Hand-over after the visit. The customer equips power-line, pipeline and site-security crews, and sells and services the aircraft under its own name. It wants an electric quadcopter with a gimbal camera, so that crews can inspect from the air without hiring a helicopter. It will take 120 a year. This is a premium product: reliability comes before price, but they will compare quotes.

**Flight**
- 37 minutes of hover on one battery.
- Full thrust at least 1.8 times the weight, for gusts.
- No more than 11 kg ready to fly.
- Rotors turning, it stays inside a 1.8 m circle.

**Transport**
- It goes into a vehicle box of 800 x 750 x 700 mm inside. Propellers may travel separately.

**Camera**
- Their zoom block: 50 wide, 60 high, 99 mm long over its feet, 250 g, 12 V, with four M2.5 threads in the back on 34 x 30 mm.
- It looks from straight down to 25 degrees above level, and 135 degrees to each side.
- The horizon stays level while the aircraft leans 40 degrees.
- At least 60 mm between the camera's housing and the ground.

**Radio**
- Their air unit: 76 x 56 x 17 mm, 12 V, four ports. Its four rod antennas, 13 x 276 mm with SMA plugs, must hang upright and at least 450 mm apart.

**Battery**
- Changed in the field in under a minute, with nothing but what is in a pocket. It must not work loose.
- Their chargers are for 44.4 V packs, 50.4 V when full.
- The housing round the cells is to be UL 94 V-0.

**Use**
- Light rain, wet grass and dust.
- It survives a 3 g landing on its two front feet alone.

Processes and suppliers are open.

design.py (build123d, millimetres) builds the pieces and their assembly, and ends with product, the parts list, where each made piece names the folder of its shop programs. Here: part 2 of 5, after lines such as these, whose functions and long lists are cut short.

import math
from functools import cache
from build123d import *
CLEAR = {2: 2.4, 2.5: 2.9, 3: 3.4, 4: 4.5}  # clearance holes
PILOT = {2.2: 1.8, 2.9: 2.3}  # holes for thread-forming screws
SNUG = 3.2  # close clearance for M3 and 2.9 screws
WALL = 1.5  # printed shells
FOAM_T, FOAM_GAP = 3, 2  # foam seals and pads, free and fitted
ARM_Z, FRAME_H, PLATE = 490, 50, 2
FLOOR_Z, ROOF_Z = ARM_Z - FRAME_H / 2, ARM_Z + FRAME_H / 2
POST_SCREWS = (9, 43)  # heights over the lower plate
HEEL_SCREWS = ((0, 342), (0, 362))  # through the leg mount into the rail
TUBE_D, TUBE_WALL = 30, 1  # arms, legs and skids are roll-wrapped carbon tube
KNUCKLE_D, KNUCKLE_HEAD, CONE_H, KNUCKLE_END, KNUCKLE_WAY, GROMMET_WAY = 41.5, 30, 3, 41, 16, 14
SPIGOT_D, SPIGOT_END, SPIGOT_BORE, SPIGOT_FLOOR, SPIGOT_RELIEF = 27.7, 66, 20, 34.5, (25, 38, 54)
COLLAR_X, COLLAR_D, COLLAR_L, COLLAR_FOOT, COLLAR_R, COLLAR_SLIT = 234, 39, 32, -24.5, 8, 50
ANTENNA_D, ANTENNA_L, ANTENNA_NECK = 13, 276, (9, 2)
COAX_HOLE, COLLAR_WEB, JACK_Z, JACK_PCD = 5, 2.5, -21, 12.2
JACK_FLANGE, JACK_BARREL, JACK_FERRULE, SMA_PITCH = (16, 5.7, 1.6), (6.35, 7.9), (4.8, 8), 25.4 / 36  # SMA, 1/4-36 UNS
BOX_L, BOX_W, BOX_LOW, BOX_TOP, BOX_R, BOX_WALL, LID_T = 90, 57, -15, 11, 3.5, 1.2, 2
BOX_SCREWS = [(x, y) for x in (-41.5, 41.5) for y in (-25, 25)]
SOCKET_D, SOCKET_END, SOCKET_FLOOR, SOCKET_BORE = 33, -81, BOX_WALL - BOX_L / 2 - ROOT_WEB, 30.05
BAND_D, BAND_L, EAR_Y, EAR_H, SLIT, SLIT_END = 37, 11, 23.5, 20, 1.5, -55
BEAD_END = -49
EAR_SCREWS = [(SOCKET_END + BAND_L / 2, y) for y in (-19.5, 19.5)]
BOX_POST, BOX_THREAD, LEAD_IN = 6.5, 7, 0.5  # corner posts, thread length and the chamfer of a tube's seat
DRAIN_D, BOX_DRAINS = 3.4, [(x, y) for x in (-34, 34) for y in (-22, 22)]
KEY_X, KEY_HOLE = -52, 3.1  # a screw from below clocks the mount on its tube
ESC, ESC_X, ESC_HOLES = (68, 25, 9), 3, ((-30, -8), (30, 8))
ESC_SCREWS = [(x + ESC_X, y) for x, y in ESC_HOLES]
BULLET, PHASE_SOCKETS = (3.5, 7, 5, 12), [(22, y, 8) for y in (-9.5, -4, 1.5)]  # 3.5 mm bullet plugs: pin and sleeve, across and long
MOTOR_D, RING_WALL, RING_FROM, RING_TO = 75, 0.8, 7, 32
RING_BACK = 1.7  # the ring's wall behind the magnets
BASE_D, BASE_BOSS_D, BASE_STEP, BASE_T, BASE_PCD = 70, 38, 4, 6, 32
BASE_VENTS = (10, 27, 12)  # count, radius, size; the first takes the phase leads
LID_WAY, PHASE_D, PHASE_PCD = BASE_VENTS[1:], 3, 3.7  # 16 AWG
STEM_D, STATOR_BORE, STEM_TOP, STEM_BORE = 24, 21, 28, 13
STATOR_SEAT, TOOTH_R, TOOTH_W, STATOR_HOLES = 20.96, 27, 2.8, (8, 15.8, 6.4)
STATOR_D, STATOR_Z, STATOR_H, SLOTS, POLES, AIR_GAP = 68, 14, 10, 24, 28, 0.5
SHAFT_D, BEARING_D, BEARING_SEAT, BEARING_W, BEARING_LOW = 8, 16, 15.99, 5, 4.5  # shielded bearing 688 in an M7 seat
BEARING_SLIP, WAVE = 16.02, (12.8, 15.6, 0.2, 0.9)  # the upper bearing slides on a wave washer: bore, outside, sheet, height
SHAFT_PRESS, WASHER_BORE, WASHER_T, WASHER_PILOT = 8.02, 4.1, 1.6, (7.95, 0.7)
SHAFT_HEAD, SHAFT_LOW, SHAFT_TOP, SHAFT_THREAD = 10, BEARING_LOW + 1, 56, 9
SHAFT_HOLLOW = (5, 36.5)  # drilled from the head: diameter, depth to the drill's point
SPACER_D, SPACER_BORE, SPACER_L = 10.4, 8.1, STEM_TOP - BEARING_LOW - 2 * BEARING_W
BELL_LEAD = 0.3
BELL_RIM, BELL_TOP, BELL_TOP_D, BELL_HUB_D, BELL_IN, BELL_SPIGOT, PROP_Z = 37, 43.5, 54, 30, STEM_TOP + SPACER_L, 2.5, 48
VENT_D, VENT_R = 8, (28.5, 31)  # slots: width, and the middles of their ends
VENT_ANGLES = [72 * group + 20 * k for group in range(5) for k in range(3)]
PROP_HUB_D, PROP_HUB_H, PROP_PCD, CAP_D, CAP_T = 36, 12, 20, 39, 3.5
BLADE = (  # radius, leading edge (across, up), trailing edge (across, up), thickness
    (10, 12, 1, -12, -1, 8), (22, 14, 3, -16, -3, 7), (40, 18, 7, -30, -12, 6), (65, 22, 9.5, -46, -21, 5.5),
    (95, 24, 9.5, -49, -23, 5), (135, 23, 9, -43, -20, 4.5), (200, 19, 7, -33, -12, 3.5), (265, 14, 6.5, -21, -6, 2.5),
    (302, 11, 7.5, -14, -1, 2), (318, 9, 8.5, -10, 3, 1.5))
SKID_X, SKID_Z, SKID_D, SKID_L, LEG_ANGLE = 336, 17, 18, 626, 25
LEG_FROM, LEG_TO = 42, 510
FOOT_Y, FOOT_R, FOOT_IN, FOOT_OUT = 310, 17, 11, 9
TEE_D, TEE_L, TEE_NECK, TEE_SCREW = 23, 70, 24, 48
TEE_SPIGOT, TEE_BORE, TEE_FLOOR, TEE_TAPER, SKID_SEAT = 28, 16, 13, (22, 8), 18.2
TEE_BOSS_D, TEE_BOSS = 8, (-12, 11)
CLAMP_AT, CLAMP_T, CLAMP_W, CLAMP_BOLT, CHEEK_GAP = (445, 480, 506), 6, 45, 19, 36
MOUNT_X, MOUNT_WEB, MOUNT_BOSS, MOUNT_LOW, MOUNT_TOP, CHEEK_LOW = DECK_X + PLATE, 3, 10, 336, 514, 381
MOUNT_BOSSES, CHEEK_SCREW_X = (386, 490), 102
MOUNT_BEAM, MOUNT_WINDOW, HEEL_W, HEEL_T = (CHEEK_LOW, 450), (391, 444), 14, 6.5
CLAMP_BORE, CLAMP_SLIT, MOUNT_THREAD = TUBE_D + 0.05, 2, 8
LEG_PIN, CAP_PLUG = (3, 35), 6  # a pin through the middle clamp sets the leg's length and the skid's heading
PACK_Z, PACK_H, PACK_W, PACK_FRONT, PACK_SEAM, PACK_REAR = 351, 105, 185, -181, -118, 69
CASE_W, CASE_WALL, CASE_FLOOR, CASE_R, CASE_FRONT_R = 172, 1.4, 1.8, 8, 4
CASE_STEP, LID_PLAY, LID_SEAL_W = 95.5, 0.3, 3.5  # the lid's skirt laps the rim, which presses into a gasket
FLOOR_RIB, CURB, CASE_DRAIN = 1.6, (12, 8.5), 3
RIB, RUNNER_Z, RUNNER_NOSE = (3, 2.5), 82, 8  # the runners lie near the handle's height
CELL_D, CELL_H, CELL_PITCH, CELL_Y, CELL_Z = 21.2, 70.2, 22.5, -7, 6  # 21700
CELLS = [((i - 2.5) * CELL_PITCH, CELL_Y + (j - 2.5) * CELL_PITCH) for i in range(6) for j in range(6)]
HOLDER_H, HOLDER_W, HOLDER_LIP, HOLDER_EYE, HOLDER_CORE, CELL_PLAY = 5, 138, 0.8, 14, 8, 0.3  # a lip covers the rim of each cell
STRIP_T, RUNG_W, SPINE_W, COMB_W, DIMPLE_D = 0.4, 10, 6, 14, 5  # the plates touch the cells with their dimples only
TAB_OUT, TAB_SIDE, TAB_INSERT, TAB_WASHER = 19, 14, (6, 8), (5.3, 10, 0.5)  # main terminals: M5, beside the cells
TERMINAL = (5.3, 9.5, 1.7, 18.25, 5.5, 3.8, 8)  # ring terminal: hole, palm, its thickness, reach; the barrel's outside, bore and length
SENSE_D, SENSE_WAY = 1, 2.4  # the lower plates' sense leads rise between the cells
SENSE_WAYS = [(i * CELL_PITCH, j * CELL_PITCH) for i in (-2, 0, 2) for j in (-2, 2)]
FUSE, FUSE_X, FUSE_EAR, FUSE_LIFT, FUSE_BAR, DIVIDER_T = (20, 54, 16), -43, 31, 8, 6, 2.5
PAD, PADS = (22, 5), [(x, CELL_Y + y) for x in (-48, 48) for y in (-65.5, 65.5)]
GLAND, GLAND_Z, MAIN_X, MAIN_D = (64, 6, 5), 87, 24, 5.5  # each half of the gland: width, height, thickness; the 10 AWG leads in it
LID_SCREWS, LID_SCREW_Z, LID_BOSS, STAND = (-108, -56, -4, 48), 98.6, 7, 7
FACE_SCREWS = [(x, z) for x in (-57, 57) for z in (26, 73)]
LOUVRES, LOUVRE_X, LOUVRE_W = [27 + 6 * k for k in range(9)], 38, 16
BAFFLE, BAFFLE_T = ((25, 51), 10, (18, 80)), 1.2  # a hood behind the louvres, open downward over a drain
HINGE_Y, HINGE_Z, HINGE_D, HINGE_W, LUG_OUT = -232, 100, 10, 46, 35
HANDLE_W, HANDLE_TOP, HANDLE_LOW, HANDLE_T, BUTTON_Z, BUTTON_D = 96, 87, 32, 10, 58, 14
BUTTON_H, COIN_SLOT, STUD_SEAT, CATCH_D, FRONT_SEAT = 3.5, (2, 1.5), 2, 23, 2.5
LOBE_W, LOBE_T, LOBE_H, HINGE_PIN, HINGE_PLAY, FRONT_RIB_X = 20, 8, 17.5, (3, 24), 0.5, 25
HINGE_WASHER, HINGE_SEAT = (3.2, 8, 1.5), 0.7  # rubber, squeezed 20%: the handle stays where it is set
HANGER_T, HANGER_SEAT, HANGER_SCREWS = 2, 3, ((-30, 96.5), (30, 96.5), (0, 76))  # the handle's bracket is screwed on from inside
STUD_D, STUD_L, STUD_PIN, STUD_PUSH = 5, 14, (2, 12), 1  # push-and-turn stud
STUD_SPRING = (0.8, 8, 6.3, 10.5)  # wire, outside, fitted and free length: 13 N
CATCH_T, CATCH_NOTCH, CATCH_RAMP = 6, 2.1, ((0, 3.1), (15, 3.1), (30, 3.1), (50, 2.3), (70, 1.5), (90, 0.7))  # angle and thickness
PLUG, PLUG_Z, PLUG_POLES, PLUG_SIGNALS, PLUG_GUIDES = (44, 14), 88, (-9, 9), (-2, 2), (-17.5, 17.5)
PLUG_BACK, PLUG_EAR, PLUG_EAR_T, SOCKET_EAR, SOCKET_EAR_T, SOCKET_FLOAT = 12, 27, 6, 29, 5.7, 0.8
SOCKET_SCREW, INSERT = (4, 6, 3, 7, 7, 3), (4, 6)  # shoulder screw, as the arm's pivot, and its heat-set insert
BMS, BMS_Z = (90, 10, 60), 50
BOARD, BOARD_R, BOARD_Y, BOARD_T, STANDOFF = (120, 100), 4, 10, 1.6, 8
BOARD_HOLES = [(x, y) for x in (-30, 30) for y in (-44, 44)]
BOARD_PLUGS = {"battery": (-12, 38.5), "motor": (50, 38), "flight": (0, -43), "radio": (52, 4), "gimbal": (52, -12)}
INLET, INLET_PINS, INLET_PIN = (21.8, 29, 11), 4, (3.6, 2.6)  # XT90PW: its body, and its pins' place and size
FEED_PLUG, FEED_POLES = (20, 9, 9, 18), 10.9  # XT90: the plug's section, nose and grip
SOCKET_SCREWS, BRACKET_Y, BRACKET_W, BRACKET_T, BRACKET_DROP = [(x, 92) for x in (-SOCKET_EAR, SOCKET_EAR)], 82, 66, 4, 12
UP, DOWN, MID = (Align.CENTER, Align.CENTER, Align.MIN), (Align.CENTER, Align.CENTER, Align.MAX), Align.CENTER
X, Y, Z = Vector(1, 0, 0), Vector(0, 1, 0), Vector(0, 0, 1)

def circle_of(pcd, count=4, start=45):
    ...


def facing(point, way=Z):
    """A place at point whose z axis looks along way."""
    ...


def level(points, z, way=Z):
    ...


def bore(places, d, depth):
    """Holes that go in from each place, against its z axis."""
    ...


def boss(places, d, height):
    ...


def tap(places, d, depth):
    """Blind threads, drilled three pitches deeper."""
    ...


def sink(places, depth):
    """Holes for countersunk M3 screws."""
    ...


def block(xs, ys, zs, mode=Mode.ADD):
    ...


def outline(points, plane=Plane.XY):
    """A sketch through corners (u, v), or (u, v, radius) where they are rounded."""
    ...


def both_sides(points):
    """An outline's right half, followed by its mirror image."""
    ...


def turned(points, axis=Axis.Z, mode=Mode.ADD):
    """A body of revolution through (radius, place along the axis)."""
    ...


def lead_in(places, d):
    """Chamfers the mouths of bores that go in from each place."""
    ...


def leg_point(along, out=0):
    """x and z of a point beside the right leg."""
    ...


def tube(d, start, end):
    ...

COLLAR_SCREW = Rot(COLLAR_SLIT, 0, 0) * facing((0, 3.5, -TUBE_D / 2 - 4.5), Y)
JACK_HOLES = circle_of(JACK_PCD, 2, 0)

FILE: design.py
def collar_section(inset):
    """Round over the tube, and square under it."""
    r = COLLAR_D / 2 - inset
    with BuildSketch(Plane.YZ) as section:
        Rectangle(2 * r, -COLLAR_FOOT - inset, align=(MID, Align.MAX))
        fillet(section.vertices().group_by(Axis.Y)[0], COLLAR_R - inset)
        Circle(r)
    return section.sketch


def make_antenna_collar():
    """Hollow between the two webs that grip the tube."""
    foot, (length, width, _), seat = [facing((0, 0, COLLAR_FOOT), -Z)], JACK_FLANGE, TUBE_D + 0.1
    with BuildPart() as room:
        extrude(collar_section(WALL), COLLAR_L / 2 - COLLAR_WEB, both=True)
        block((-length / 2 - 3, length / 2 + 3), (-width / 2 - 2, width / 2 + 2), (COLLAR_FOOT, 0), Mode.SUBTRACT)
        with Locations(COLLAR_SCREW):
            Cylinder(4, COLLAR_D, mode=Mode.SUBTRACT)
    with BuildPart() as collar:
        extrude(collar_section(0), COLLAR_L / 2, both=True)
        fillet(collar.faces().filter_by(Plane.YZ).edges(), COLLAR_WEB)
        add(room.part, mode=Mode.SUBTRACT)
        bore([facing((COLLAR_L / 2, 0, 0), X)], seat, COLLAR_L)
        lead_in([facing((i * COLLAR_L / 2, 0, 0), X * i) for i in (-1, 1)], seat)
        with Locations(Rot(COLLAR_SLIT, 0, 0) * Pos(0, 0, -TUBE_D / 2 + 2)):
            Box(COLLAR_L, 1.2, TUBE_D, align=DOWN, mode=Mode.SUBTRACT)
        with BuildSketch(Plane(foot[0].position)):  # the jack's flange and its screws lie sunk
            RectangleRounded(length + 1.4, width + 0.5, 2)
        extrude(amount=JACK_Z - COLLAR_FOOT, mode=Mode.SUBTRACT)
        bore(foot, COAX_HOLE, 12)
        bore(level(JACK_HOLES, JACK_Z, -Z), PILOT[2.2], 7)
        bore([COLLAR_SCREW], PILOT[2.2], 10.5)
        bore([COLLAR_SCREW], 2.5, 3.5)
        bore([COLLAR_SCREW * Pos(0, 0, 20)], 4.6, 20)
    return collar.part


def make_antenna_jack():
    """Crimped on its coaxial lead. Its ferrule stands in the tube's hole and keys the collar. z from the flange's seat."""
    length, width, thick = JACK_FLANGE
    with BuildPart() as jack:
        with BuildSketch():
            SlotOverall(length, width)
            with Locations(*JACK_HOLES):
                Circle(1.3, mode=Mode.SUBTRACT)
        extrude(amount=-thick)
        boss([facing((0, 0, 0))], *JACK_FERRULE)
        boss([facing((0, 0, -thick), -Z)], *JACK_BARREL)
        mouth = [facing((0, 0, -thick - JACK_BARREL[1]), -Z)]
        bore(mouth, 4.6, 1.9)
        bore(mouth, 0.9, 4.9)  # the centre contact
    return jack.part


ANTENNA_THREAD = COLLAR_FOOT - JACK_Z + JACK_FLANGE[2] + JACK_BARREL[1]


def make_antenna():
    """An SMA plug is sunk in its neck."""
    r, (neck, high) = ANTENNA_D / 2, ANTENNA_NECK
    with BuildPart() as rod:
        turned([(0, 0), (neck / 2, 0), (neck / 2, -high), (r, -high, 1.8), (r, -ANTENNA_L), (0, -ANTENNA_L)])
        split(bisect_by=Plane(origin=(0, 0, r - ANTENNA_L), z_dir=(-1, 0, 1)))
        bore([facing((0, 0, 0))], JACK_BARREL[0], ANTENNA_THREAD + 1.5)
        boss([facing((0, 0, -ANTENNA_THREAD - 1.5))], 4.5, 3.4)
        boss([facing((0, 0, -ANTENNA_THREAD - 1.5))], 0.9, 5.7)
    return rod.part


def box_pocket():
    """The room for the speed controller, round the four corner posts."""
    x, y, post = BOX_L / 2 - BOX_WALL, BOX_W / 2 - BOX_WALL, BOX_POST - BOX_WALL
    return outline(both_sides([(x - post, -y, 3.2), (x - post, post - y, 1.5), (x, post - y, 3.2), (x, y - post, 3.2), (x - post, y - post, 1.5),
                               (x - post, y, 3.2)]), Plane.XY.offset(BOX_LOW + BOX_WALL))


def make_motor_mount():
    with BuildPart() as mount:
        with BuildSketch(Plane.XY.offset(BOX_LOW)):
            RectangleRounded(BOX_L, BOX_W, BOX_R)
        extrude(amount=BOX_TOP - BOX_LOW)
        boss([facing((SOCKET_END, 0, 0), X)], SOCKET_D, -BOX_L / 2 - SOCKET_END)
        with BuildSketch(Plane.YZ.offset(SOCKET_END)):
            Circle(BAND_D / 2)
            Rectangle(2 * EAR_Y, EAR_H)
        extrude(amount=BAND_L)
        boss([facing((SLIT_END, 0, 0), X)], BAND_D, BEAD_END - SLIT_END)
        extrude(box_pocket(), BOX_TOP - BOX_LOW, dir=Z, mode=Mode.SUBTRACT)
        bore([facing((SOCKET_END, 0, 0), -X)], SOCKET_BORE, SOCKET_FLOOR - SOCKET_END)
        lead_in([facing((SOCKET_END, 0, 0), -X)], SOCKET_BORE)
        bore([facing((SOCKET_FLOOR, 0, 0), -X)], GROMMET_WAY, 5)
        bore([facing((KEY_X, 0, -BAND_D / 2), -Z)], 3, 5)
        block((SOCKET_END, SLIT_END), (-EAR_Y, EAR_Y), (-SLIT / 2, SLIT / 2), Mode.SUBTRACT)
        bore(level(EAR_SCREWS, EAR_H / 2), 3, EAR_H)
        bore(level(EAR_SCREWS, EAR_H / 2), CLEAR[3], EAR_H / 2)
        bore(level(BOX_SCREWS, BOX_TOP), 3, BOX_TOP - BOX_LOW)
        bore(level(BOX_SCREWS, BOX_TOP), CLEAR[3], BOX_TOP - BOX_LOW - BOX_THREAD)
        bore(level(ESC_SCREWS, BOX_LOW, -Z), CLEAR[3], BOX_WALL)
        bore(level(BOX_DRAINS, BOX_LOW, -Z), DRAIN_D, BOX_WALL)
    return mount.part


def make_mount_lid():
    with BuildPart() as lid:
        with BuildSketch():
            RectangleRounded(BOX_L - 0.4, BOX_W, BOX_R)
            with Locations(*BOX_SCREWS, *circle_of(BASE_PCD)):
                Circle(CLEAR[3] / 2, mode=Mode.SUBTRACT)
            with Locations((LID_WAY[0], 0)):
                Circle(LID_WAY[1] / 2, mode=Mode.SUBTRACT)
        extrude(amount=LID_T)
    return lid.part


def make_speed_controller():
    """Potted on its heat spreader, with two capacitors and three sockets for the motor's leads."""
    (x, first, z), (_, last, _) = PHASE_SOCKETS[0], PHASE_SOCKETS[-1]
    with BuildPart() as esc:
        block((-ESC[0] / 2, ESC[0] / 2), (-ESC[1] / 2, ESC[1] / 2), (0, 5))
        fillet(esc.edges().filter_by(Axis.Z), 2)
        boss([facing((2 - ESC[0] / 2, y, ESC[2] - 2.5), X) for y in (-7, 7)], 5, 16)  # capacitors
        block((x, ESC[0] / 2 - 2), (first - 3, last + 3), (5, z + 3))
        bore([facing(p, -X) for p in PHASE_SOCKETS], BULLET[0], BULLET[1] + 0.5)
        bore(level(ESC_HOLES, 0, -Z), 3, 5)
    return esc.part


def make_phase_plug():
    """z from the socket's mouth, outward."""
    pin, deep, sleeve, long = BULLET
    with BuildPart() as plug:
        turned([(0, -deep), (pin / 2, -deep, 1), (pin / 2, 0), (sleeve / 2, 0), (sleeve / 2, long, 0.8), (0, long)])
    return plug.part


# ---------------------------------------------------------------- lift motors
def make_motor_base():
    """The lower bearing is pressed in and takes the lift; the upper one slides, and its wave washer preloads both with 20 N."""
    low, high, seat, slip = BEARING_LOW + BEARING_W, STEM_TOP - BEARING_W - WAVE[3], BEARING_SEAT / 2, BEARING_SLIP / 2
    with BuildPart() as base:
        turned([(seat + 0.5, 0), (BASE_BOSS_D / 2, 0), (BASE_BOSS_D / 2, BASE_STEP), (BASE_D / 2 - 1, BASE_STEP), (BASE_D / 2, BASE_STEP + 1),
                (BASE_D / 2, BASE_T),
                (STEM_D / 2, BASE_T), (STEM_D / 2, STATOR_Z), (STATOR_SEAT / 2, STATOR_Z), (STATOR_SEAT / 2, STEM_TOP - 0.5),
                (STATOR_SEAT / 2 - 0.5, STEM_TOP),
                (slip + 0.3, STEM_TOP), (slip, STEM_TOP - 0.3), (slip, high), (STEM_BORE / 2, high), (STEM_BORE / 2, low), (seat, low), (seat, 0.5)])
        bore(level(circle_of(BASE_PCD), BASE_T), 3, BASE_T)
        bore(level(circle_of(2 * BASE_VENTS[1], BASE_VENTS[0], 0), BASE_T), BASE_VENTS[2], BASE_T)
    return base.part


def make_stator():
    with BuildPart() as stack:
        with BuildSketch():
            Circle(STATOR_D / 2)
            Circle(STATOR_D / 2 - 1.5, mode=Mode.SUBTRACT)
            with PolarLocations(STATOR_D / 2, SLOTS, 180 / SLOTS):
                Rectangle(5, 1.6, mode=Mode.SUBTRACT)
            with PolarLocations(TOOTH_R, SLOTS):
                Rectangle(12, TOOTH_W)
            Circle(STATOR_D / 2 - 12.5)
            Circle(STATOR_BORE / 2, mode=Mode.SUBTRACT)
            with PolarLocations(STATOR_HOLES[1], STATOR_HOLES[0]):
                Circle(STATOR_HOLES[2] / 2, mode=Mode.SUBTRACT)
        extrude(amount=STATOR_H)
        turned([(0, 0), (STATOR_BORE / 2 + 0.4, 0), (STATOR_BORE / 2, 0.4), (0, 0.4)], mode=Mode.SUBTRACT)  # lead-in
    return stack.part


def make_winding():
    """24 coils on the teeth, joined by a ring of wire under them."""
    with BuildPart() as coils:
        with Locations((0, 0, STATOR_H / 2)), PolarLocations(TOOTH_R, SLOTS):
            Box(10, 5.4, STATOR_H + 6)
            Box(10, TOOTH_W, STATOR_H, mode=Mode.SUBTRACT)
        turned([(STATOR_D / 2 - 11, -4.5), (STATOR_D / 2 - 5, -4.5), (STATOR_D / 2 - 5, -2.5), (STATOR_D / 2 - 11, -2.5)])
    return coils.part


def make_magnets():
    """28 magnets of grade N42SH in their spacing comb."""
    inner, outer = STATOR_D / 2 + AIR_GAP, MOTOR_D / 2 - RING_BACK - 0.02
    with BuildPart() as magnets:
        turned([(inner, -1), (outer, -1), (outer, STATOR_H), (inner, STATOR_H)])
        with PolarLocations((inner + outer) / 2, POLES):
            Box(4, 1.2, STATOR_H, align=UP, mode=Mode.SUBTRACT)
    return magnets.part


def make_flux_ring():
    """A thin skirt, with a band inside it that carries the magnets' flux from pole to pole."""
    r, skirt, band = MOTOR_D / 2, MOTOR_D / 2 - RING_WALL, MOTOR_D / 2 - RING_BACK
    with BuildPart() as ring:
        turned([(skirt, RING_FROM), (r, RING_FROM), (r, RING_TO), (skirt + 0.3, RING_TO), (skirt, RING_TO - 0.3),
                (skirt, STATOR_Z + STATOR_H), (band, STATOR_Z + STATOR_H), (band, STATOR_Z), (skirt, STATOR_Z)])
    return ring.part


def make_bell():
    r, spigot = MOTOR_D / 2, MOTOR_D / 2 - RING_WALL - 0.02
    with BuildPart() as bell:
        turned([(r - 2.2, RING_TO - BELL_SPIGOT), (spigot - 0.3, RING_TO - BELL_SPIGOT), (spigot, RING_TO - BELL_SPIGOT + 0.3), (spigot, RING_TO),
                (r, RING_TO), (r, BELL_RIM), (BELL_TOP_D / 2, BELL_TOP),
                (BELL_HUB_D / 2, BELL_TOP), (BELL_HUB_D / 2, PROP_Z), (SHAFT_D / 2 + BELL_LEAD, PROP_Z), (SHAFT_D / 2, PROP_Z - BELL_LEAD),
                (SHAFT_D / 2, BELL_IN), (BELL_TOP_D / 2 - 0.5, BELL_IN), (r - 2.2, BELL_RIM - 1)])
        with BuildSketch(Plane.XY.offset(BELL_RIM - 1)):
            with Locations(*(Rot(0, 0, a) * Pos(sum(VENT_R) / 2, 0) for a in VENT_ANGLES)):
                SlotCenterToCenter(VENT_R[1] - VENT_R[0], VENT_D)
        extrude(amount=BELL_TOP - BELL_RIM + 1, mode=Mode.SUBTRACT)
        bore(level(circle_of(PROP_PCD), PROP_Z), 3, PROP_Z - BELL_IN)
    return bell.part


def make_motor_shaft():
    """Its head centres the propeller and takes the thrust; the screw at its foot clamps bell, spacers and inner rings against the head."""
    r, head, low = SHAFT_D / 2, SHAFT_HEAD / 2, SHAFT_LOW
    hollow, point = SHAFT_HOLLOW[0] / 2, SHAFT_TOP - SHAFT_HOLLOW[1]
    with BuildPart() as shaft:
        turned([(0, low), (r - 0.3, low), (r, low + 0.3), (r, BELL_IN), (SHAFT_PRESS / 2, BELL_IN), (SHAFT_PRESS / 2, PROP_Z), (head, PROP_Z),
                (head, SHAFT_TOP - 0.5), (head - 0.5, SHAFT_TOP), (hollow, SHAFT_TOP), (hollow, point + 0.6 * hollow), (0, point)])
        tap([facing((0, 0, low), -Z)], 4, SHAFT_THREAD)
    return shaft.part


def make_shaft_washer():
    """Its pilot centres it in the lower bearing, whose inner ring it covers. z from that ring."""
    pilot, high = WASHER_PILOT
    with BuildPart() as washer:
        turned([(WASHER_BORE / 2, -WASHER_T), (SPACER_D / 2, -WASHER_T), (SPACER_D / 2, 0), (pilot / 2, 0), (pilot / 2, high - 0.3),
                (pilot / 2 - 0.3, high), (WASHER_BORE / 2, high)])
    return washer.part


def make_shaft_spacer():
    with BuildPart() as spacer:
        Cylinder(SPACER_D / 2, SPACER_L, align=UP)
        bore([facing((0, 0, SPACER_L))], SPACER_BORE, SPACER_L)
    return spacer.part


def aerofoil(radius, lead_y, lead_z, trail_y, trail_z, thick):
    lead, trail = Vector(radius, lead_y, lead_z), Vector(radius, trail_y, trail_z)
    up = X.cross(lead - trail).normalized() * thick
    side = lambda rows: [lead + (trail - lead) * f + up * h for f, h in rows]
    with BuildSketch(Plane.YZ.offset(radius)) as section:
        with BuildLine():
            skin = Spline(*((p.Y, p.Z) for p in side(((1, 0.06), (0.7, 0.42), (0.35, 0.62), (0.1, 0.45), (0, 0), (0.1, -0.33), (0.35, -0.38),
                                                      (0.7, -0.2), (1, -0.06)))))
            Line(skin @ 1, skin @ 0)
        make_face()
    return section.sketch


@cache
def propeller(hand):
    with BuildPart() as blade:
        loft([aerofoil(r, hand * a, b, hand * c, d, t * hand) for r, a, b, c, d, t in BLADE])
    with BuildPart() as prop:
        Cylinder(PROP_HUB_D / 2, PROP_HUB_H, align=UP)
        with Locations((0, 0, PROP_HUB_H / 2 - 0.5)), PolarLocations(0, 2):
            add(blade.part)
        bore([facing((0, 0, PROP_HUB_H))], SHAFT_HEAD + 0.1, PROP_HUB_H)
        bore(level(circle_of(PROP_PCD), PROP_HUB_H), SNUG, PROP_HUB_H)
    return prop.part


def make_left_propeller():
    return propeller(1)


def make_right_propeller():
    return propeller(-1)


def make_propeller_cap():
    with BuildPart() as cap:
        turned([(0, 0), (CAP_D / 2, 0), (CAP_D / 2, CAP_T - 0.8), (CAP_D / 2 - 0.8, CAP_T), (0, CAP_T)])
        sink(level(circle_of(PROP_PCD), CAP_T), CAP_T)
    return cap.part


# ---------------------------------------------------------------- landing gear
def make_leg_tube():
    with BuildPart() as leg:
        tube(TUBE_D, LEG_FROM, LEG_TO)
        bore([facing((TEE_SCREW, TUBE_D / 2, 0), Y)], SNUG, TUBE_D)
        bore([facing((CLAMP_AT[1], TUBE_D / 2, 0), Y)], KEY_HOLE, TUBE_D)
    return leg.part


def make_skid():
    with BuildPart() as skid:
        tube(SKID_D, -SKID_L / 2, SKID_L / 2)
        bore([facing((0, SKID_D / 2, 0), Y)], SNUG, SKID_D)
    return skid.part


def make_tee():
    """A closed sleeve, bonded round the skid and pinned by one screw: . z runs up the leg, y along the skid."""
    r, (end, taper), (inner, outer) = TEE_D / 2, TEE_TAPER, TEE_BOSS
    with BuildPart() as tee:
        turned([(0, -TEE_L / 2), (end / 2 - 0.5, -TEE_L / 2), (end / 2, 0.5 - TEE_L / 2), (r, taper - TEE_L / 2), (r, TEE_L / 2 - taper),
                (end / 2, TEE_L / 2 - 0.5), (end / 2 - 0.5, TEE_L / 2), (0, TEE_L / 2)], Axis.Y)
        with BuildSketch(Plane.XY.offset(3)):
            Ellipse(r - 1, TUBE_D / 2 + 9)
        with BuildSketch(Plane.XY.offset(TEE_NECK)):
            Circle(TUBE_D / 2)
        loft()
        boss([facing((0, 0, TEE_NECK))], TUBE_D, LEG_FROM - TEE_NECK)
        turned([(0, LEG_FROM), (SPIGOT_D / 2, LEG_FROM), (SPIGOT_D / 2, LEG_FROM + TEE_SPIGOT - 1), (SPIGOT_D / 2 - 1, LEG_FROM + TEE_SPIGOT),
                (0, LEG_FROM + TEE_SPIGOT)])
        boss([facing((inner, 0, 0), X)], TEE_BOSS_D, -inner)
        bore([facing((0, 0, LEG_FROM + TEE_SPIGOT))], TEE_BORE, LEG_FROM + TEE_SPIGOT - TEE_FLOOR)
        bore([facing((0, 0, LEG_FROM - 2))], TUBE_D - 6, 14)
        bore([facing((0, TEE_L / 2, 0), Y)], SKID_SEAT, TEE_L)
        lead_in([facing((0, j * TEE_L / 2, 0), Y * j) for j in (-1, 1)], SKID_SEAT)
        bore([facing((inner, 0, 0), -X)], SNUG, r - inner)
        bore([facing((outer, 0, 0), -X)], 6, r)
        bore([facing((0, TUBE_D / 2, TEE_SCREW), Y)], PILOT[2.9], TUBE_D)
    return tee.part


def make_foot():
    """z points outward along the skid."""
    with BuildPart() as foot:
        Sphere(FOOT_R)
        block((-FOOT_R, FOOT_R), (-FOOT_R, FOOT_R), (-FOOT_IN, FOOT_OUT), Mode.INTERSECT)
        fillet(foot.faces().filter_by(Plane.XY).edges(), 1.5)
        bore([facing((0, 0, -FOOT_IN), -Z)], SKID_D, FOOT_IN + SKID_L / 2 - FOOT_Y)
    return foot.part


def make_leg_clamp():
    """Slit on its outer side; the tube's axis is z."""
    with BuildPart() as clamp:
        with BuildSketch():
            RectangleRounded(CLAMP_W, CHEEK_GAP, 2)
            Circle(CLAMP_BORE / 2, mode=Mode.SUBTRACT)
            Rectangle(CLAMP_W, CLAMP_SLIT, align=(Align.MIN, MID), mode=Mode.SUBTRACT)
        extrude(amount=CLAMP_T / 2, both=True)
        bore([facing((x, CHEEK_GAP / 2, 0), Y) for x in (-CLAMP_BOLT, CLAMP_BOLT)], SNUG, CHEEK_GAP)
        bore([facing((0, CHEEK_GAP / 2, 0), Y)], LEG_PIN[0], CHEEK_GAP)
        lead_in([facing((0, 0, k * CLAMP_T / 2), Z * k) for k in (-1, 1)], CLAMP_BORE)
    return clamp.part


MOUNT_SCREWS = [FLOOR_Z + z for z in POST_SCREWS]


def make_leg_mount():
    """A beam from the frame down to the rail, where the tray ties it to the other side: a 3 g landing pulls it outward with 300 N.
    x from the side plate."""
    side, (low, high) = CHEEK_GAP / 2, MOUNT_WINDOW
    heel = outline(both_sides([(HEEL_W / 2, MOUNT_LOW, 3), (HEEL_W / 2, CHEEK_LOW, 6), (side, CHEEK_LOW), (side, low)]), Plane.YZ)
    with BuildPart() as mount:
        block((0, MOUNT_WEB), (-side, side), (CHEEK_LOW, MOUNT_TOP))
        for zs in (MOUNT_BEAM, (MOUNT_BOSSES[1] - 5, MOUNT_BOSSES[1] + 5)):
            block((0, MOUNT_BOSS), (-side, side), zs)
        extrude(heel, HEEL_T, dir=X)
        with BuildSketch(Plane.YZ):
            with Locations((0, (low + high) / 2)):
                RectangleRounded(CHEEK_GAP - 2 * MOUNT_WEB, high - low, 6)
        extrude(amount=MOUNT_BOSS, mode=Mode.SUBTRACT)
        sink([facing((MOUNT_WEB, 0, z), X) for z in MOUNT_SCREWS], MOUNT_WEB)
        bore([facing((HEEL_T, y, z), X) for y, z in HEEL_SCREWS], CLEAR[3], HEEL_T)
        tap([facing((CHEEK_SCREW_X - MOUNT_X, j * side, z), Y * j) for z in MOUNT_BOSSES for j in (-1, 1)], 3, MOUNT_THREAD)
    return mount.part


CHEEK_EDGE = CLAMP_W / 2 + 2.5
CHEEK_RIDGE = (MOUNT_X + MOUNT_BOSS, MOUNT_TOP), leg_point(CLAMP_AT[2] + 9, CHEEK_EDGE)  # the ends of the cheeks' sloping top


def make_leg_cap():
    """Plugs the leg's tube, and roofs the bracket between its cheeks. In the aircraft's coordinates."""
    inner, outer = (Vector(*p) for p in CHEEK_RIDGE)
    along = (outer - inner).normalized()
    down = Vector(along.Y, -along.X) * WALL
    start, end = inner + along * 3, outer - along * 3
    roof = [tuple(p)[:2] for p in (start, end, end + down, start + down)]
    mouth = Pos(SKID_X, 0, SKID_Z) * Rot(0, -LEG_ANGLE, 0) * Pos(0, 0, LEG_TO)
    with BuildPart() as cap:
        extrude(outline(roof, Plane.XZ), CHEEK_GAP / 2 - 0.2, both=True)
        extrude(outline([leg_point(LEG_TO + WALL, 2 - TUBE_D / 2), leg_point(LEG_TO + WALL, TUBE_D / 2 - 2), *roof[2:]], Plane.XZ), WALL, both=True)
        boss([mouth], TUBE_D, WALL)
        with Locations(mouth * Pos(0, 0, -CAP_PLUG)):
            Cone(SPIGOT_D / 2 - LEAD_IN, SPIGOT_D / 2, CAP_PLUG, align=UP)
        bore([mouth], SPIGOT_D - 2 * WALL - 1, CAP_PLUG)
    return cap.part


def make_leg_cheek():
    """Lies flat; x and y are the aircraft's x and z."""
    low, mid, top = CLAMP_AT
    edge, (inner, outer) = CHEEK_EDGE, CHEEK_RIDGE
    shape = [(MOUNT_X, CHEEK_LOW), (MOUNT_X + MOUNT_BOSS, CHEEK_LOW, 4), (*leg_point(low - 6, -edge + 4), 6), (*leg_point(low - 6, edge), 4),
             (*leg_point(low + 6, edge), 4), (*leg_point(low + 12, 10), 4),
             (*leg_point(mid - 12, 10), 4), (*leg_point(mid - 6, edge), 4), (*outer, 5), (*inner, 6), (MOUNT_X, MOUNT_TOP)]
    with BuildPart() as cheek:
        extrude(outline(shape), PLATE, dir=Z)
        bore(level([*(leg_point(a, o) for a in CLAMP_AT for o in (-CLAMP_BOLT, CLAMP_BOLT)), *((CHEEK_SCREW_X, z) for z in MOUNT_BOSSES)], PLATE),
             SNUG, PLATE)
        bore(level([leg_point((mid + top) / 2 + 3, -4), leg_point(low + 14, -30)], PLATE), 14, PLATE)
    return cheek.part


# ---------------------------------------------------------------- battery
CASE_TOP, RIM_INSET = PACK_H - CASE_WALL - FOAM_GAP, CASE_WALL + LID_PLAY
BMS_SCREWS = [(x, BMS_Z + z) for x in (-BMS[0] / 2 + 4, BMS[0] / 2 - 4) for z in (-BMS[2] / 2 + 4, BMS[2] / 2 - 4)]
CELL_TOP = CELL_Z + CELL_H
HOLDER_LOW, HOLDER_TOP = CELL_Z - HOLDER_LIP, CELL_TOP + HOLDER_LIP
TABS = [(-2.5 * CELL_PITCH - TAB_OUT, j * 1.5 * CELL_PITCH) for j in (-1, 1)]  # minus and plus, from the middle of the cells


def case_plan(inset, z):
    x = CASE_W / 2 - inset
    return outline(both_sides([(x, PACK_SEAM + inset, max(CASE_FRONT_R - inset, 0.5)), (x, PACK_REAR - inset, CASE_R - inset)]), Plane.XY.offset(z))


def runner_outline(x, front, rear, high):
    low, top = RUNNER_Z, RUNNER_Z + high
    return outline([(front, low), (rear - RUNNER_NOSE, low), (rear, low + high / 3), (rear, top - high / 3), (rear - RUNNER_NOSE, top), (front, top)],
                   Plane.YZ.offset(x))


LID_PLACES = [facing((i * CASE_W / 2, y, LID_SCREW_Z), X * i) for i in (1, -1) for y in LID_SCREWS]
PLUG_PLACES = [facing((x, PACK_REAR, PLUG_Z), Y) for x in (-PLUG_EAR, PLUG_EAR)]

def make_battery_case():
    """A tub that hangs by two runners. Ribs on its floor carry the cells and part the lower plates, and every bay between them drains."""
    root, tip, nose, curb = CASE_W / 2 - 1, CASE_W / 2 + RIB[0], PACK_REAR - CASE_R - 2, HOLDER_W / 2 + 0.3
    neck, edge, rim = CASE_STEP - CASE_WALL - RIM_INSET, HOLDER_W / 2 - 2, CASE_W / 2 - RIM_INSET
    with BuildPart() as room:
        extrude(case_plan(CASE_WALL, CASE_FLOOR), neck - CASE_FLOOR, dir=Z)
        loft([case_plan(CASE_WALL, neck), case_plan(RIM_INSET + CASE_WALL, neck + RIM_INSET)])
        extrude(case_plan(RIM_INSET + CASE_WALL, neck + RIM_INSET), PACK_H - neck, dir=Z)
    with BuildPart() as case:
        extrude(case_plan(0, 0), CASE_STEP, dir=Z)
        extrude(case_plan(RIM_INSET, CASE_STEP), CASE_TOP - CASE_STEP, dir=Z)
        for i in (-1, 1):  # runners, tapered every way at the rear
            loft([runner_outline(i * root, PACK_SEAM + CASE_FRONT_R, nose, RIB[1]),
                  runner_outline(i * tip, PACK_SEAM + CASE_FRONT_R + 1, nose - 6, RIB[1] - 0.2)])
        add(room.part, mode=Mode.SUBTRACT)
        for x, z in FACE_SCREWS + BMS_SCREWS:  # bosses on brackets, with blind holes
            boss([facing((x, PACK_SEAM, z), -Y)], LID_BOSS, STAND)
            extrude(outline([(PACK_SEAM, z), (PACK_SEAM - STAND, z), (PACK_SEAM - STAND, z - LID_BOSS / 2), (PACK_SEAM, z - LID_BOSS / 2 - STAND)],
                            Plane.YZ.offset(x)), 1.5, both=True)
            boss([facing((x, PACK_SEAM, z), Y)], LID_BOSS, 3)
        for i, y in ((i, y) for i in (-1, 1) for y in LID_SCREWS):
            shelf = [(rim - 1, CASE_STEP), (rim - 1, CASE_TOP), (rim - 9, CASE_TOP), (rim - 9, CASE_STEP), (root, CASE_STEP - root + rim - 9),
                     (root, neck + 1)]
            extrude(outline([(i * x, z) for x, z in shelf], Plane.XZ.offset(-y)), LID_BOSS / 2, both=True)
        with BuildSketch(Plane.XY.offset(CASE_FLOOR)):
            with Locations((0, CELL_Y)):
                Rectangle(2 * edge, FLOOR_RIB)
                with Locations(*((x, 0) for x in (-edge, -CELL_PITCH, CELL_PITCH, edge))):
                    Rectangle(FLOOR_RIB, 2 * edge)
        extrude(amount=HOLDER_LOW - CASE_FLOOR)
        with BuildSketch(Plane.XY.offset(CASE_FLOOR)):  # tabs round the lower cell holder
            with Locations((0, CELL_Y)), PolarLocations(curb + FLOOR_RIB / 2, 4), GridLocations(0, 4 * CELL_PITCH, 1, 2):
                Rectangle(FLOOR_RIB, CURB[0])
        extrude(amount=CURB[1] - CASE_FLOOR)
        drains = [*((i * 2 * CELL_PITCH, CELL_Y + j * CELL_PITCH) for i in (-1, 0, 1) for j in (-1, 1)),
                  *((i * (CASE_W / 2 - CASE_R), y) for i in (-1, 1) for y in (PACK_SEAM + CASE_R, PACK_REAR - CASE_R))]
        bore(level(drains, CASE_FLOOR), CASE_DRAIN, CASE_FLOOR)
        bore([facing((x, PACK_SEAM - STAND, z), -Y) for x, z in FACE_SCREWS + BMS_SCREWS], PILOT[2.9], STAND + 2)
        bore(LID_PLACES, PILOT[2.9], 10)
        bore(PLUG_PLACES, CLEAR[3], CASE_WALL)
        block((-GLAND[0] / 2, GLAND[0] / 2), (PACK_SEAM, PACK_SEAM + GLAND[2]), (GLAND_Z - GLAND[1], GLAND_Z + GLAND[1]), Mode.SUBTRACT)
        block((-PLUG[0] / 2 - 0.2, PLUG[0] / 2 + 0.2), (PACK_REAR - PLUG_EAR_T, PACK_REAR), (PLUG_Z - PLUG[1] / 2 - 0.2, CASE_STEP), Mode.SUBTRACT)
    return case.part


def make_battery_lid():
    under = PACK_H - CASE_WALL
    with BuildPart() as lid:
        extrude(case_plan(0, CASE_STEP), PACK_H - CASE_STEP, dir=Z)
        extrude(case_plan(CASE_WALL, CASE_STEP), under - CASE_STEP, dir=Z, mode=Mode.SUBTRACT)
        with Locations(*level(PADS, under)):  # posts press the cell block down through its foam pads
            Box(PAD[0] - 4, PAD[1] - 2, under - HOLDER_TOP - FOAM_GAP, align=DOWN)
        bore(LID_PLACES, SNUG, CASE_WALL)
    return lid.part


def make_lid_gasket():
    with BuildPart() as gasket:
        extrude(case_plan(CASE_WALL + 0.1, 0), FOAM_T, dir=Z)
        extrude(case_plan(CASE_WALL + 0.1 + LID_SEAL_W, 0), FOAM_T, dir=Z, mode=Mode.SUBTRACT)
    return gasket.part


def make_cable_gland():
    """Two of these close round the leads, bedded in sealant. Lies flat; y from the seam between them."""
    wide, high, thick = GLAND
    with BuildPart() as gland:
        block((-wide / 2, wide / 2), (0, high), (0, thick))
        bore(level([(-MAIN_X, 0), (MAIN_X, 0)], thick), MAIN_D - 0.5, thick)
    return gland.part


def cell_holder(terminals):
    """The cells are bonded in, and their ends lie at z = 0, on a lip that keeps the plates off their rims."""
    cells = [(x, y - CELL_Y) for x, y in CELLS]
    with BuildPart() as holder:
        with BuildSketch(Plane.XY.offset(-HOLDER_LIP)):
            RectangleRounded(HOLDER_W, HOLDER_W, 3)
        extrude(amount=HOLDER_LIP + HOLDER_H)
        for x, y in terminals:
            block((x - TAB_SIDE / 2, -HOLDER_W / 2), (y - TAB_SIDE / 2, y + TAB_SIDE / 2), (-HOLDER_LIP, TAB_INSERT[1] + 1))
            bore([facing((x, y, -HOLDER_LIP), -Z)], TAB_INSERT[0], TAB_INSERT[1] + 2)
        with Locations((0, 0, HOLDER_H)), GridLocations(CELL_PITCH, CELL_PITCH, 5, 5):
            Cylinder(HOLDER_CORE / 2, HOLDER_H, align=DOWN, mode=Mode.SUBTRACT)
        bore(level(cells, HOLDER_H), CELL_D + CELL_PLAY, HOLDER_H)
        bore(level(cells, 0), HOLDER_EYE, HOLDER_LIP)
        bore(level(SENSE_WAYS, 0), SENSE_WAY, HOLDER_LIP)
    return holder.part


def make_lower_holder():
    return cell_holder([])


def make_upper_holder():
    return cell_holder(TABS)


def make_pack_divider():
    """Bonded on the upper holder: it stands between the two end plates and carries the fuse."""
    posts = [(FUSE_X, -FUSE_EAR), (FUSE_X, FUSE_EAR)]
    with BuildPart() as divider:
        block((-HOLDER_W / 2, FUSE_X), (-DIVIDER_T / 2, DIVIDER_T / 2), (0, FUSE_LIFT))
        block((FUSE_X - FUSE_BAR / 2, FUSE_X + FUSE_BAR / 2), (-FUSE_EAR, FUSE_EAR), (0, FUSE_LIFT))
        boss(level(posts, 0), FUSE_BAR, FUSE_LIFT)
        bore(level(posts, FUSE_LIFT), PILOT[2.2], FUSE_LIFT)
    return divider.part


def make_pack_pad():
    with BuildPart() as pad:
        Box(*PAD, FOAM_T, align=UP)
    return pad.part


def make_fuse():
    """A MIDI strip under the cover of its holder."""
    with BuildPart() as fuse:
        Box(*FUSE, align=UP)
        fillet(fuse.edges().filter_by(Axis.Z), 3)
        with BuildSketch():
            SlotCenterToCenter(2 * FUSE_EAR, 8, rotation=90)
            with GridLocations(0, 2 * FUSE_EAR, 1, 2):
                Circle(CLEAR[2] / 2, mode=Mode.SUBTRACT)
        extrude(amount=2)
    return fuse.part


def make_cell():
    """Flat-topped: an insulating ring lies level with the cap."""
    with BuildPart() as cell:
        Cylinder(CELL_D / 2, CELL_H, align=UP)
        turned([(5, CELL_H), (7, CELL_H), (7, CELL_H - 0.6), (5, CELL_H - 0.6)], mode=Mode.SUBTRACT)
    return cell.part


def plate_plan(columns, rows, tab):
    """The bars (x0, y0, x1, y1), dimples and holes (x, y, diameter) of a plate. Between two columns it is a ladder, on one a comb."""
    xs, ys = ([(k - (count - 1) / 2) * CELL_PITCH for k in range(count)] for count in (columns, rows))
    spine, half = (-SPINE_W / 2, SPINE_W / 2) if columns == 2 else (0, COMB_W), RUNG_W / 2
    bars = [(spine[0], ys[0] - half, spine[1], ys[-1] + half), *((xs[0] - half, y - half, xs[-1] + half, y + half) for y in ys)]
    holes = [(sum(spine) / 2, y, SENSE_D + 0.2) for y in ((-CELL_PITCH / 2, CELL_PITCH / 2) if rows % 2 else (0,))]  # for a sense lead
    if tab:
        bars.append((COMB_W, -TAB_SIDE / 2, TAB_OUT + TAB_SIDE / 2, TAB_SIDE / 2))
        holes.append((TAB_OUT, 0, TERMINAL[0]))
    return bars, [(x, y) for x in xs for y in ys], holes


PLATES = {"Bus plate": (2, 3, False), "Link plate": (1, 6, False), "End plate": (1, 3, True)}


def bus_plate(name):
    """Copper, laser-welded to the cells through its dimples. It leaves the vents round their caps open. z from the holder, toward them."""
    bars, dimples, holes = plate_plan(*PLATES[name])
    with BuildPart() as plate:
        for x0, y0, x1, y1 in bars:
            block((x0, x1), (y0, y1), (-STRIP_T, 0))
        for z, mode in ((0, Mode.ADD), (-STRIP_T, Mode.SUBTRACT)):
            with Locations(*level(dimples, z)):
                Cone(DIMPLE_D / 2 + HOLDER_LIP, DIMPLE_D / 2, HOLDER_LIP, align=UP, mode=mode)
        for x, y, d in holes:
            bore([facing((x, y, 0))], d, STRIP_T)
    return plate.part


def make_bus_plate():
    return bus_plate("Bus plate")


def make_link_plate():
    return bus_plate("Link plate")


def make_end_plate():
    return bus_plate("End plate")


def make_management_board():
    with BuildPart() as bms:
        block((-BMS[0] / 2, BMS[0] / 2), (-1.6, 0), (-BMS[2] / 2, BMS[2] / 2))
        block((-34, 34), (-BMS[1] + 3, -1.6), (-22, 10))
        with Locations((0, -BMS[1] + 3, -6)), GridLocations(8, 0, 9, 1):
            Box(1.5, 6, 32)  # fins over the switches
        block((-19, 19), (-7, -1.6), (18, 26))  # socket for thirteen sense leads, the thermistor and the aircraft's data lead
        for x in (-MAIN_X, MAIN_X):  # terminal posts
            block((x - 4, x + 4), (-4, -1.6), (22, GLAND_Z - BMS_Z + 4))
        bore([facing((x, 0, z - BMS_Z), Y) for x, z in BMS_SCREWS], SNUG, 2)
    return bms.part


def make_battery_plug():
    """Its live contacts are sunk. It is bedded in sealant and screwed to the wall. y from the case's rear face."""
    with BuildPart() as plug:
        block((-PLUG[0] / 2, PLUG[0] / 2), (-PLUG_BACK, 4), (-PLUG[1] / 2, PLUG[1] / 2))
        block((-PLUG_EAR - 4, PLUG_EAR + 4), (-CASE_WALL - PLUG_EAR_T, -CASE_WALL), (-4, 4))
        bore([facing((x, -CASE_WALL, 0), Y) for x in (-PLUG_EAR, PLUG_EAR)], 3, PLUG_EAR_T)
        bore([facing((x, 4, 0), Y) for x in PLUG_POLES], 7, 12)
        bore([facing((x, 4, 3), Y) for x in PLUG_SIGNALS], 1.5, 7)
        bore([facing((x, 4, 0), Y) for x in PLUG_GUIDES], 4.1, 15)
    return plug.part


def make_battery_socket():
    """The aircraft's inlet; its pins are dead until the battery is in. Two tapered guide pins enter first, and carry it along on its screws."""
    seat = BRACKET_Y - PACK_REAR
    with BuildPart() as socket:
        boss([facing((x, 5, 0), -Y) for x in PLUG_POLES], 7, 11)
        boss([facing((x, 5, 3), -Y) for x in PLUG_SIGNALS], 1.5, 6)
        chamfer(socket.edges().filter_by(GeomType.CIRCLE).filter_by_position(Axis.Y, -7, 0), 0.5)
        boss([facing((x, 5, 0), -Y) for x in PLUG_GUIDES], 4, 12)
        with Locations(*(facing((x, -7, 0), -Y) for x in PLUG_GUIDES)):
            Cone(2, 0.7, 3.5, align=UP)
        block((-PLUG[0] / 2, PLUG[0] / 2), (5, 22), (-PLUG[1] / 2, PLUG[1] / 2))
        block((-SOCKET_EAR - 5, SOCKET_EAR + 5), (seat - SOCKET_EAR_T, seat), (-PLUG[1] / 2 - 3, PLUG[1] / 2 + 3))
        bore([facing((x, seat, 0), Y) for x in (-SOCKET_EAR, SOCKET_EAR)], SOCKET_SCREW[0] + 2 * SOCKET_FLOAT, SOCKET_EAR_T)
    return socket.part


CATCH = Location(Plane((0, HINGE_Y + HANDLE_T / 2, BUTTON_Z), X, -Y))  # the face of the post that the stud locks into
CATCH_PIN = CATCH_NOTCH + STUD_PIN[0] / math.sqrt(2)  # how deep the locked pin's axis lies


def catch_cam():
    """What the stud's cross pin sweeps: through the keyhole, up a ramp, over a crest and into a notch, with a wall at each end of its quarter turn."""
    reach, half, drop = STUD_PIN[1] / 2 + 0.8, STUD_PIN[0] / 2, 1.5  # the stud drops as the handle swings
    with BuildPart() as cam:
        for turn in (0, 180):
            loft([outline([(2, -thick), (reach, -thick), (reach, -CATCH_T), (2, -CATCH_T)], Plane.XZ.rotated((0, 0, turn + angle)))
                  for angle, thick in CATCH_RAMP], ruled=True)
        side = half + 0.1
        extrude(outline([(0, -CATCH_NOTCH), *both_sides([(side, -CATCH_NOTCH - side), (side, -CATCH_T)])], Plane.YZ), reach, both=True)
        with BuildSketch():
            with Locations((0, -drop / 2)):
                SlotCenterToCenter(drop, STUD_D + 0.8, rotation=90)
                Rectangle(2 * half + 0.5, 2 * reach + drop)
        extrude(amount=-CATCH_T)
        boss([facing((reach, 0, -CATCH_PIN), X)], STUD_PIN[0] + 0.6, CATCH_D / 2)  # the pin is driven in from the side
    return cam.part


def make_battery_front():
    """The vented cap. Rain that comes through the louvres runs down their hoods and out."""
    ring = lambda inset, y: outline(both_sides([(PACK_W / 2 - inset, inset, CASE_R - inset), (PACK_W / 2 - inset, PACK_H - inset, CASE_R - inset)]),
                                    Plane.XZ.offset(-y))
    screws, hanger = ([facing((x, PACK_FRONT, z), -Y) for x, z in spots] for spots in (FACE_SCREWS, HANGER_SCREWS))
    deep, inside = PACK_SEAM - PACK_FRONT, PACK_FRONT + CASE_WALL
    (near, far), hood, (low, high) = BAFFLE
    with BuildPart() as cap:
        extrude(ring(0, PACK_FRONT), deep, dir=Y)
        chamfer(cap.faces().sort_by(Axis.Y)[0].edges(), 1)
        extrude(ring(CASE_WALL, PACK_FRONT + CASE_WALL), deep - 2 * CASE_WALL, dir=Y, mode=Mode.SUBTRACT)
        block((-CASE_W / 2 + 4, CASE_W / 2 - 4), (PACK_SEAM - 3, PACK_SEAM), (4, PACK_H - 4), Mode.SUBTRACT)
        boss([facing((x, PACK_FRONT, z), Y) for x, z in FACE_SCREWS], 9, deep - STAND)
        bore(screws, 6.4, deep - STAND - FRONT_SEAT)
        bore(screws, SNUG, deep)
        with BuildSketch(Plane.XZ.offset(-PACK_FRONT)):
            with Locations(*((x, z) for x in (-LOUVRE_X, LOUVRE_X) for z in LOUVRES)):
                SlotOverall(LOUVRE_W, 3)
        extrude(amount=-CASE_WALL, mode=Mode.SUBTRACT)
        for i in (-1, 1):
            block((i * near, i * far), (inside, inside + hood), (low, high))
            block((i * (near + BAFFLE_T), i * (far - BAFFLE_T)), (inside, inside + hood - BAFFLE_T), (low, high - BAFFLE_T), Mode.SUBTRACT)
            with BuildSketch():
                with Locations((i * LOUVRE_X, inside + 3)):
                    SlotOverall(LOUVRE_W, 3)
            extrude(amount=CASE_WALL, mode=Mode.SUBTRACT)
            rib = [(1, 1), (12, 1), (12, PACK_H - 25), (30, PACK_H - 1), (1, PACK_H - 1)]  # behind the handle's bracket
            extrude(outline([(PACK_FRONT + y, z) for y, z in rib], Plane.YZ.offset(i * FRONT_RIB_X)), 0.8, both=True)
        boss([facing((x, PACK_FRONT, z), Y) for x, z in HANGER_SCREWS], 12, HANGER_SEAT)
        bore(hanger, SNUG, HANGER_SEAT)
    return cap.part


def make_handle_bracket():
    """The handle's two lugs, the stop for its lobe, and the post that its stud locks into."""
    back, face, low = HINGE_Y + HANDLE_T / 2, PACK_FRONT - HANGER_T, HINGE_Z - 10
    with BuildPart() as bracket:
        extrude(outline(both_sides([(CATCH_D / 2 - 3, BUTTON_Z), (CATCH_D / 2 - 3, low, 4), (LUG_OUT, low), (LUG_OUT, PACK_H - 1)]),
                        Plane.XZ.offset(-PACK_FRONT)), HANGER_T, dir=-Y)
        for i in (-1, 1):
            with BuildSketch(Plane.YZ.offset(i * (HINGE_W / 2 + HINGE_PLAY))):
                with Locations((HINGE_Y, HINGE_Z)):
                    Circle(HINGE_D / 2)
                Polygon((HINGE_Y, HINGE_Z - HINGE_D / 2), (PACK_FRONT, low), (PACK_FRONT, PACK_H), (HINGE_Y, PACK_H), align=None)
            extrude(amount=i * (LUG_OUT - HINGE_W / 2 - HINGE_PLAY))
        block((-LUG_OUT, LUG_OUT), (back + 2, back + 14), (HINGE_Z - LOBE_T / 2 - 6, HINGE_Z - LOBE_T / 2))
        boss([facing((0, back, BUTTON_Z), Y)], CATCH_D, PACK_FRONT - back)
        boss([facing((HANGER_SCREWS[-1][0], PACK_FRONT, HANGER_SCREWS[-1][1]), -Y)], 8, 12)
        bore([CATCH * Pos(0, 0, -CATCH_T)], CATCH_D - 2 * WALL, PACK_FRONT - back - CATCH_T)
        add(CATCH * catch_cam(), mode=Mode.SUBTRACT)
        bore([facing((0, face - 3, BUTTON_Z))], 5, CATCH_D)  # drains the post
        bore([facing((LUG_OUT, HINGE_Y, HINGE_Z), X)], HINGE_PIN[0], 2 * LUG_OUT)
        bore([facing((x, PACK_FRONT, z), Y) for x, z in HANGER_SCREWS], PILOT[2.9], 11)
    return bracket.part


def make_handle():
    """Folded down, its lobe stands in the keeper's slot and locks the battery in. y from its hinge."""
    w, t = HANDLE_W / 2, HANDLE_T / 2
    with BuildPart() as handle:
        extrude(outline(both_sides([(w - 9, HANDLE_LOW, 27), (w - 2, HANDLE_TOP - 5), (w, HANDLE_TOP - 5), (w, HANDLE_TOP, 2)]), Plane.XZ), t,
                both=True)
        extrude(outline(both_sides([(w - 24, BUTTON_Z + 10, 3), (w - 17, HANDLE_TOP - 7, 2)]), Plane.XZ.offset(t)), 3, dir=Y,
                mode=Mode.SUBTRACT)  # thumb recess
        extrude(outline(both_sides([(w - 14, HANDLE_LOW + 3, 22), (w - 9, BUTTON_Z + 6, 3)]), Plane.XZ.offset(-t)), 6, dir=-Y,
                mode=Mode.SUBTRACT)  # finger grip
        boss([facing((0, t, BUTTON_Z), -Y)], BUTTON_D + 4, HANDLE_T - 1)
        block((-HINGE_W / 2, HINGE_W / 2), (-t, t), (HANDLE_TOP, HINGE_Z))
        boss([facing((-HINGE_W / 2, 0, HINGE_Z), X)], HINGE_D, HINGE_W)
        block((-LOBE_W / 2, LOBE_W / 2), (-LOBE_T / 2, LOBE_T / 2), (HINGE_Z, HINGE_Z + LOBE_H))
        bore([facing((HINGE_W / 2, 0, HINGE_Z), X)], HINGE_PIN[0] + 0.4, HINGE_W)
        bore([facing((i * HINGE_W / 2, 0, HINGE_Z), X * i) for i in (-1, 1)], HINGE_WASHER[1] + 0.4, HINGE_SEAT)
        for d, depth in ((BUTTON_D + 0.6, STUD_SEAT + STUD_PUSH), (STUD_SPRING[1] + 0.8, STUD_SEAT + STUD_SPRING[2]), (STUD_D + 0.4, HANDLE_T)):
            bore([facing((0, -t, BUTTON_Z), -Y)], d, depth)
    return handle.part


STUD_PIN_Z = STUD_SEAT - HANDLE_T - CATCH_PIN


def make_stud_spring():
    wire, outside, fitted, _ = STUD_SPRING
    return make_ring(outside - 2 * wire, outside, 0, fitted)


def make_lock_stud():
    """Its spring holds the cross pin in the notch. Unlocked or part turned, it springs out 2.5 mm, and the pin keeps it in the handle."""
    r = STUD_D / 2
    with BuildPart() as stud:
        turned([(0, -STUD_L), (r - 0.5, -STUD_L), (r, 0.5 - STUD_L), (r, 0), (BUTTON_D / 2, 0), (BUTTON_D / 2, BUTTON_H, 1), (0, BUTTON_H)])
        block((-COIN_SLOT[0] / 2, COIN_SLOT[0] / 2), (-BUTTON_D, BUTTON_D), (BUTTON_H - COIN_SLOT[1], BUTTON_H), Mode.SUBTRACT)
        bore([facing((r, 0, STUD_PIN_Z), X)], STUD_PIN[0], STUD_D)
    return stud.part


# ---------------------------------------------------------------- electronics
def make_power_board():
    with BuildPart() as board:
        with BuildSketch():
            RectangleRounded(*BOARD, BOARD_R)
            with Locations(*BOARD_HOLES):
                Circle(SNUG / 2, mode=Mode.SUBTRACT)
            with Locations(BOARD_PLUGS["battery"]), GridLocations(FEED_POLES, 0, 2, 1):
                Circle(INLET_PIN[0] / 2 + 0.1, mode=Mode.SUBTRACT)
        extrude(amount=BOARD_T)
    return board.part


def make_feed_inlet():
    """XT90PW, soldered to the board. y from its pins."""
    wide, long, high = INLET
    with BuildPart() as inlet:
        block((-wide / 2, wide / 2), (-INLET_PINS, long - INLET_PINS), (0, high))
        boss(level([(-FEED_POLES / 2, 0), (FEED_POLES / 2, 0)], 0, -Z), *INLET_PIN)
        extrude(feed_section(long - INLET_PINS), FEED_PLUG[2] + 0.5, dir=-Y, mode=Mode.SUBTRACT)
    return inlet.part


def feed_section(y):
    """Two cut corners key the plug."""
    (wide, tall, _, _), z = FEED_PLUG, INLET[2] / 2
    side = [(wide / 2 - 2.5, tall / 2), (wide / 2, tall / 2 - 2.5), (wide / 2, 2.5 - tall / 2), (wide / 2 - 2.5, -tall / 2), (-wide / 2, -tall / 2),
            (-wide / 2, tall / 2)]
    return outline([(u, z + v) for u, v in side], Plane.XZ.offset(-y))


def make_feed_plug():
    """In the inlet's coordinates."""
    (wide, _, high), (_, _, nose, grip), mouth = INLET, FEED_PLUG, INLET[1] - INLET_PINS
    with BuildPart() as plug:
        block((0.4 - wide / 2, wide / 2 - 0.4), (mouth, mouth + grip), (0.5, high - 0.5))
        fillet(plug.edges().filter_by(Axis.Y), 1)
        extrude(feed_section(mouth), nose, dir=-Y)
    return plug.part


def make_standoff():
    with BuildPart() as standoff:
        with BuildSketch():
            RegularPolygon(2.75, 6, major_radius=False)
            Circle(1.5, mode=Mode.SUBTRACT)
        extrude(amount=STANDOFF)
    return standoff.part
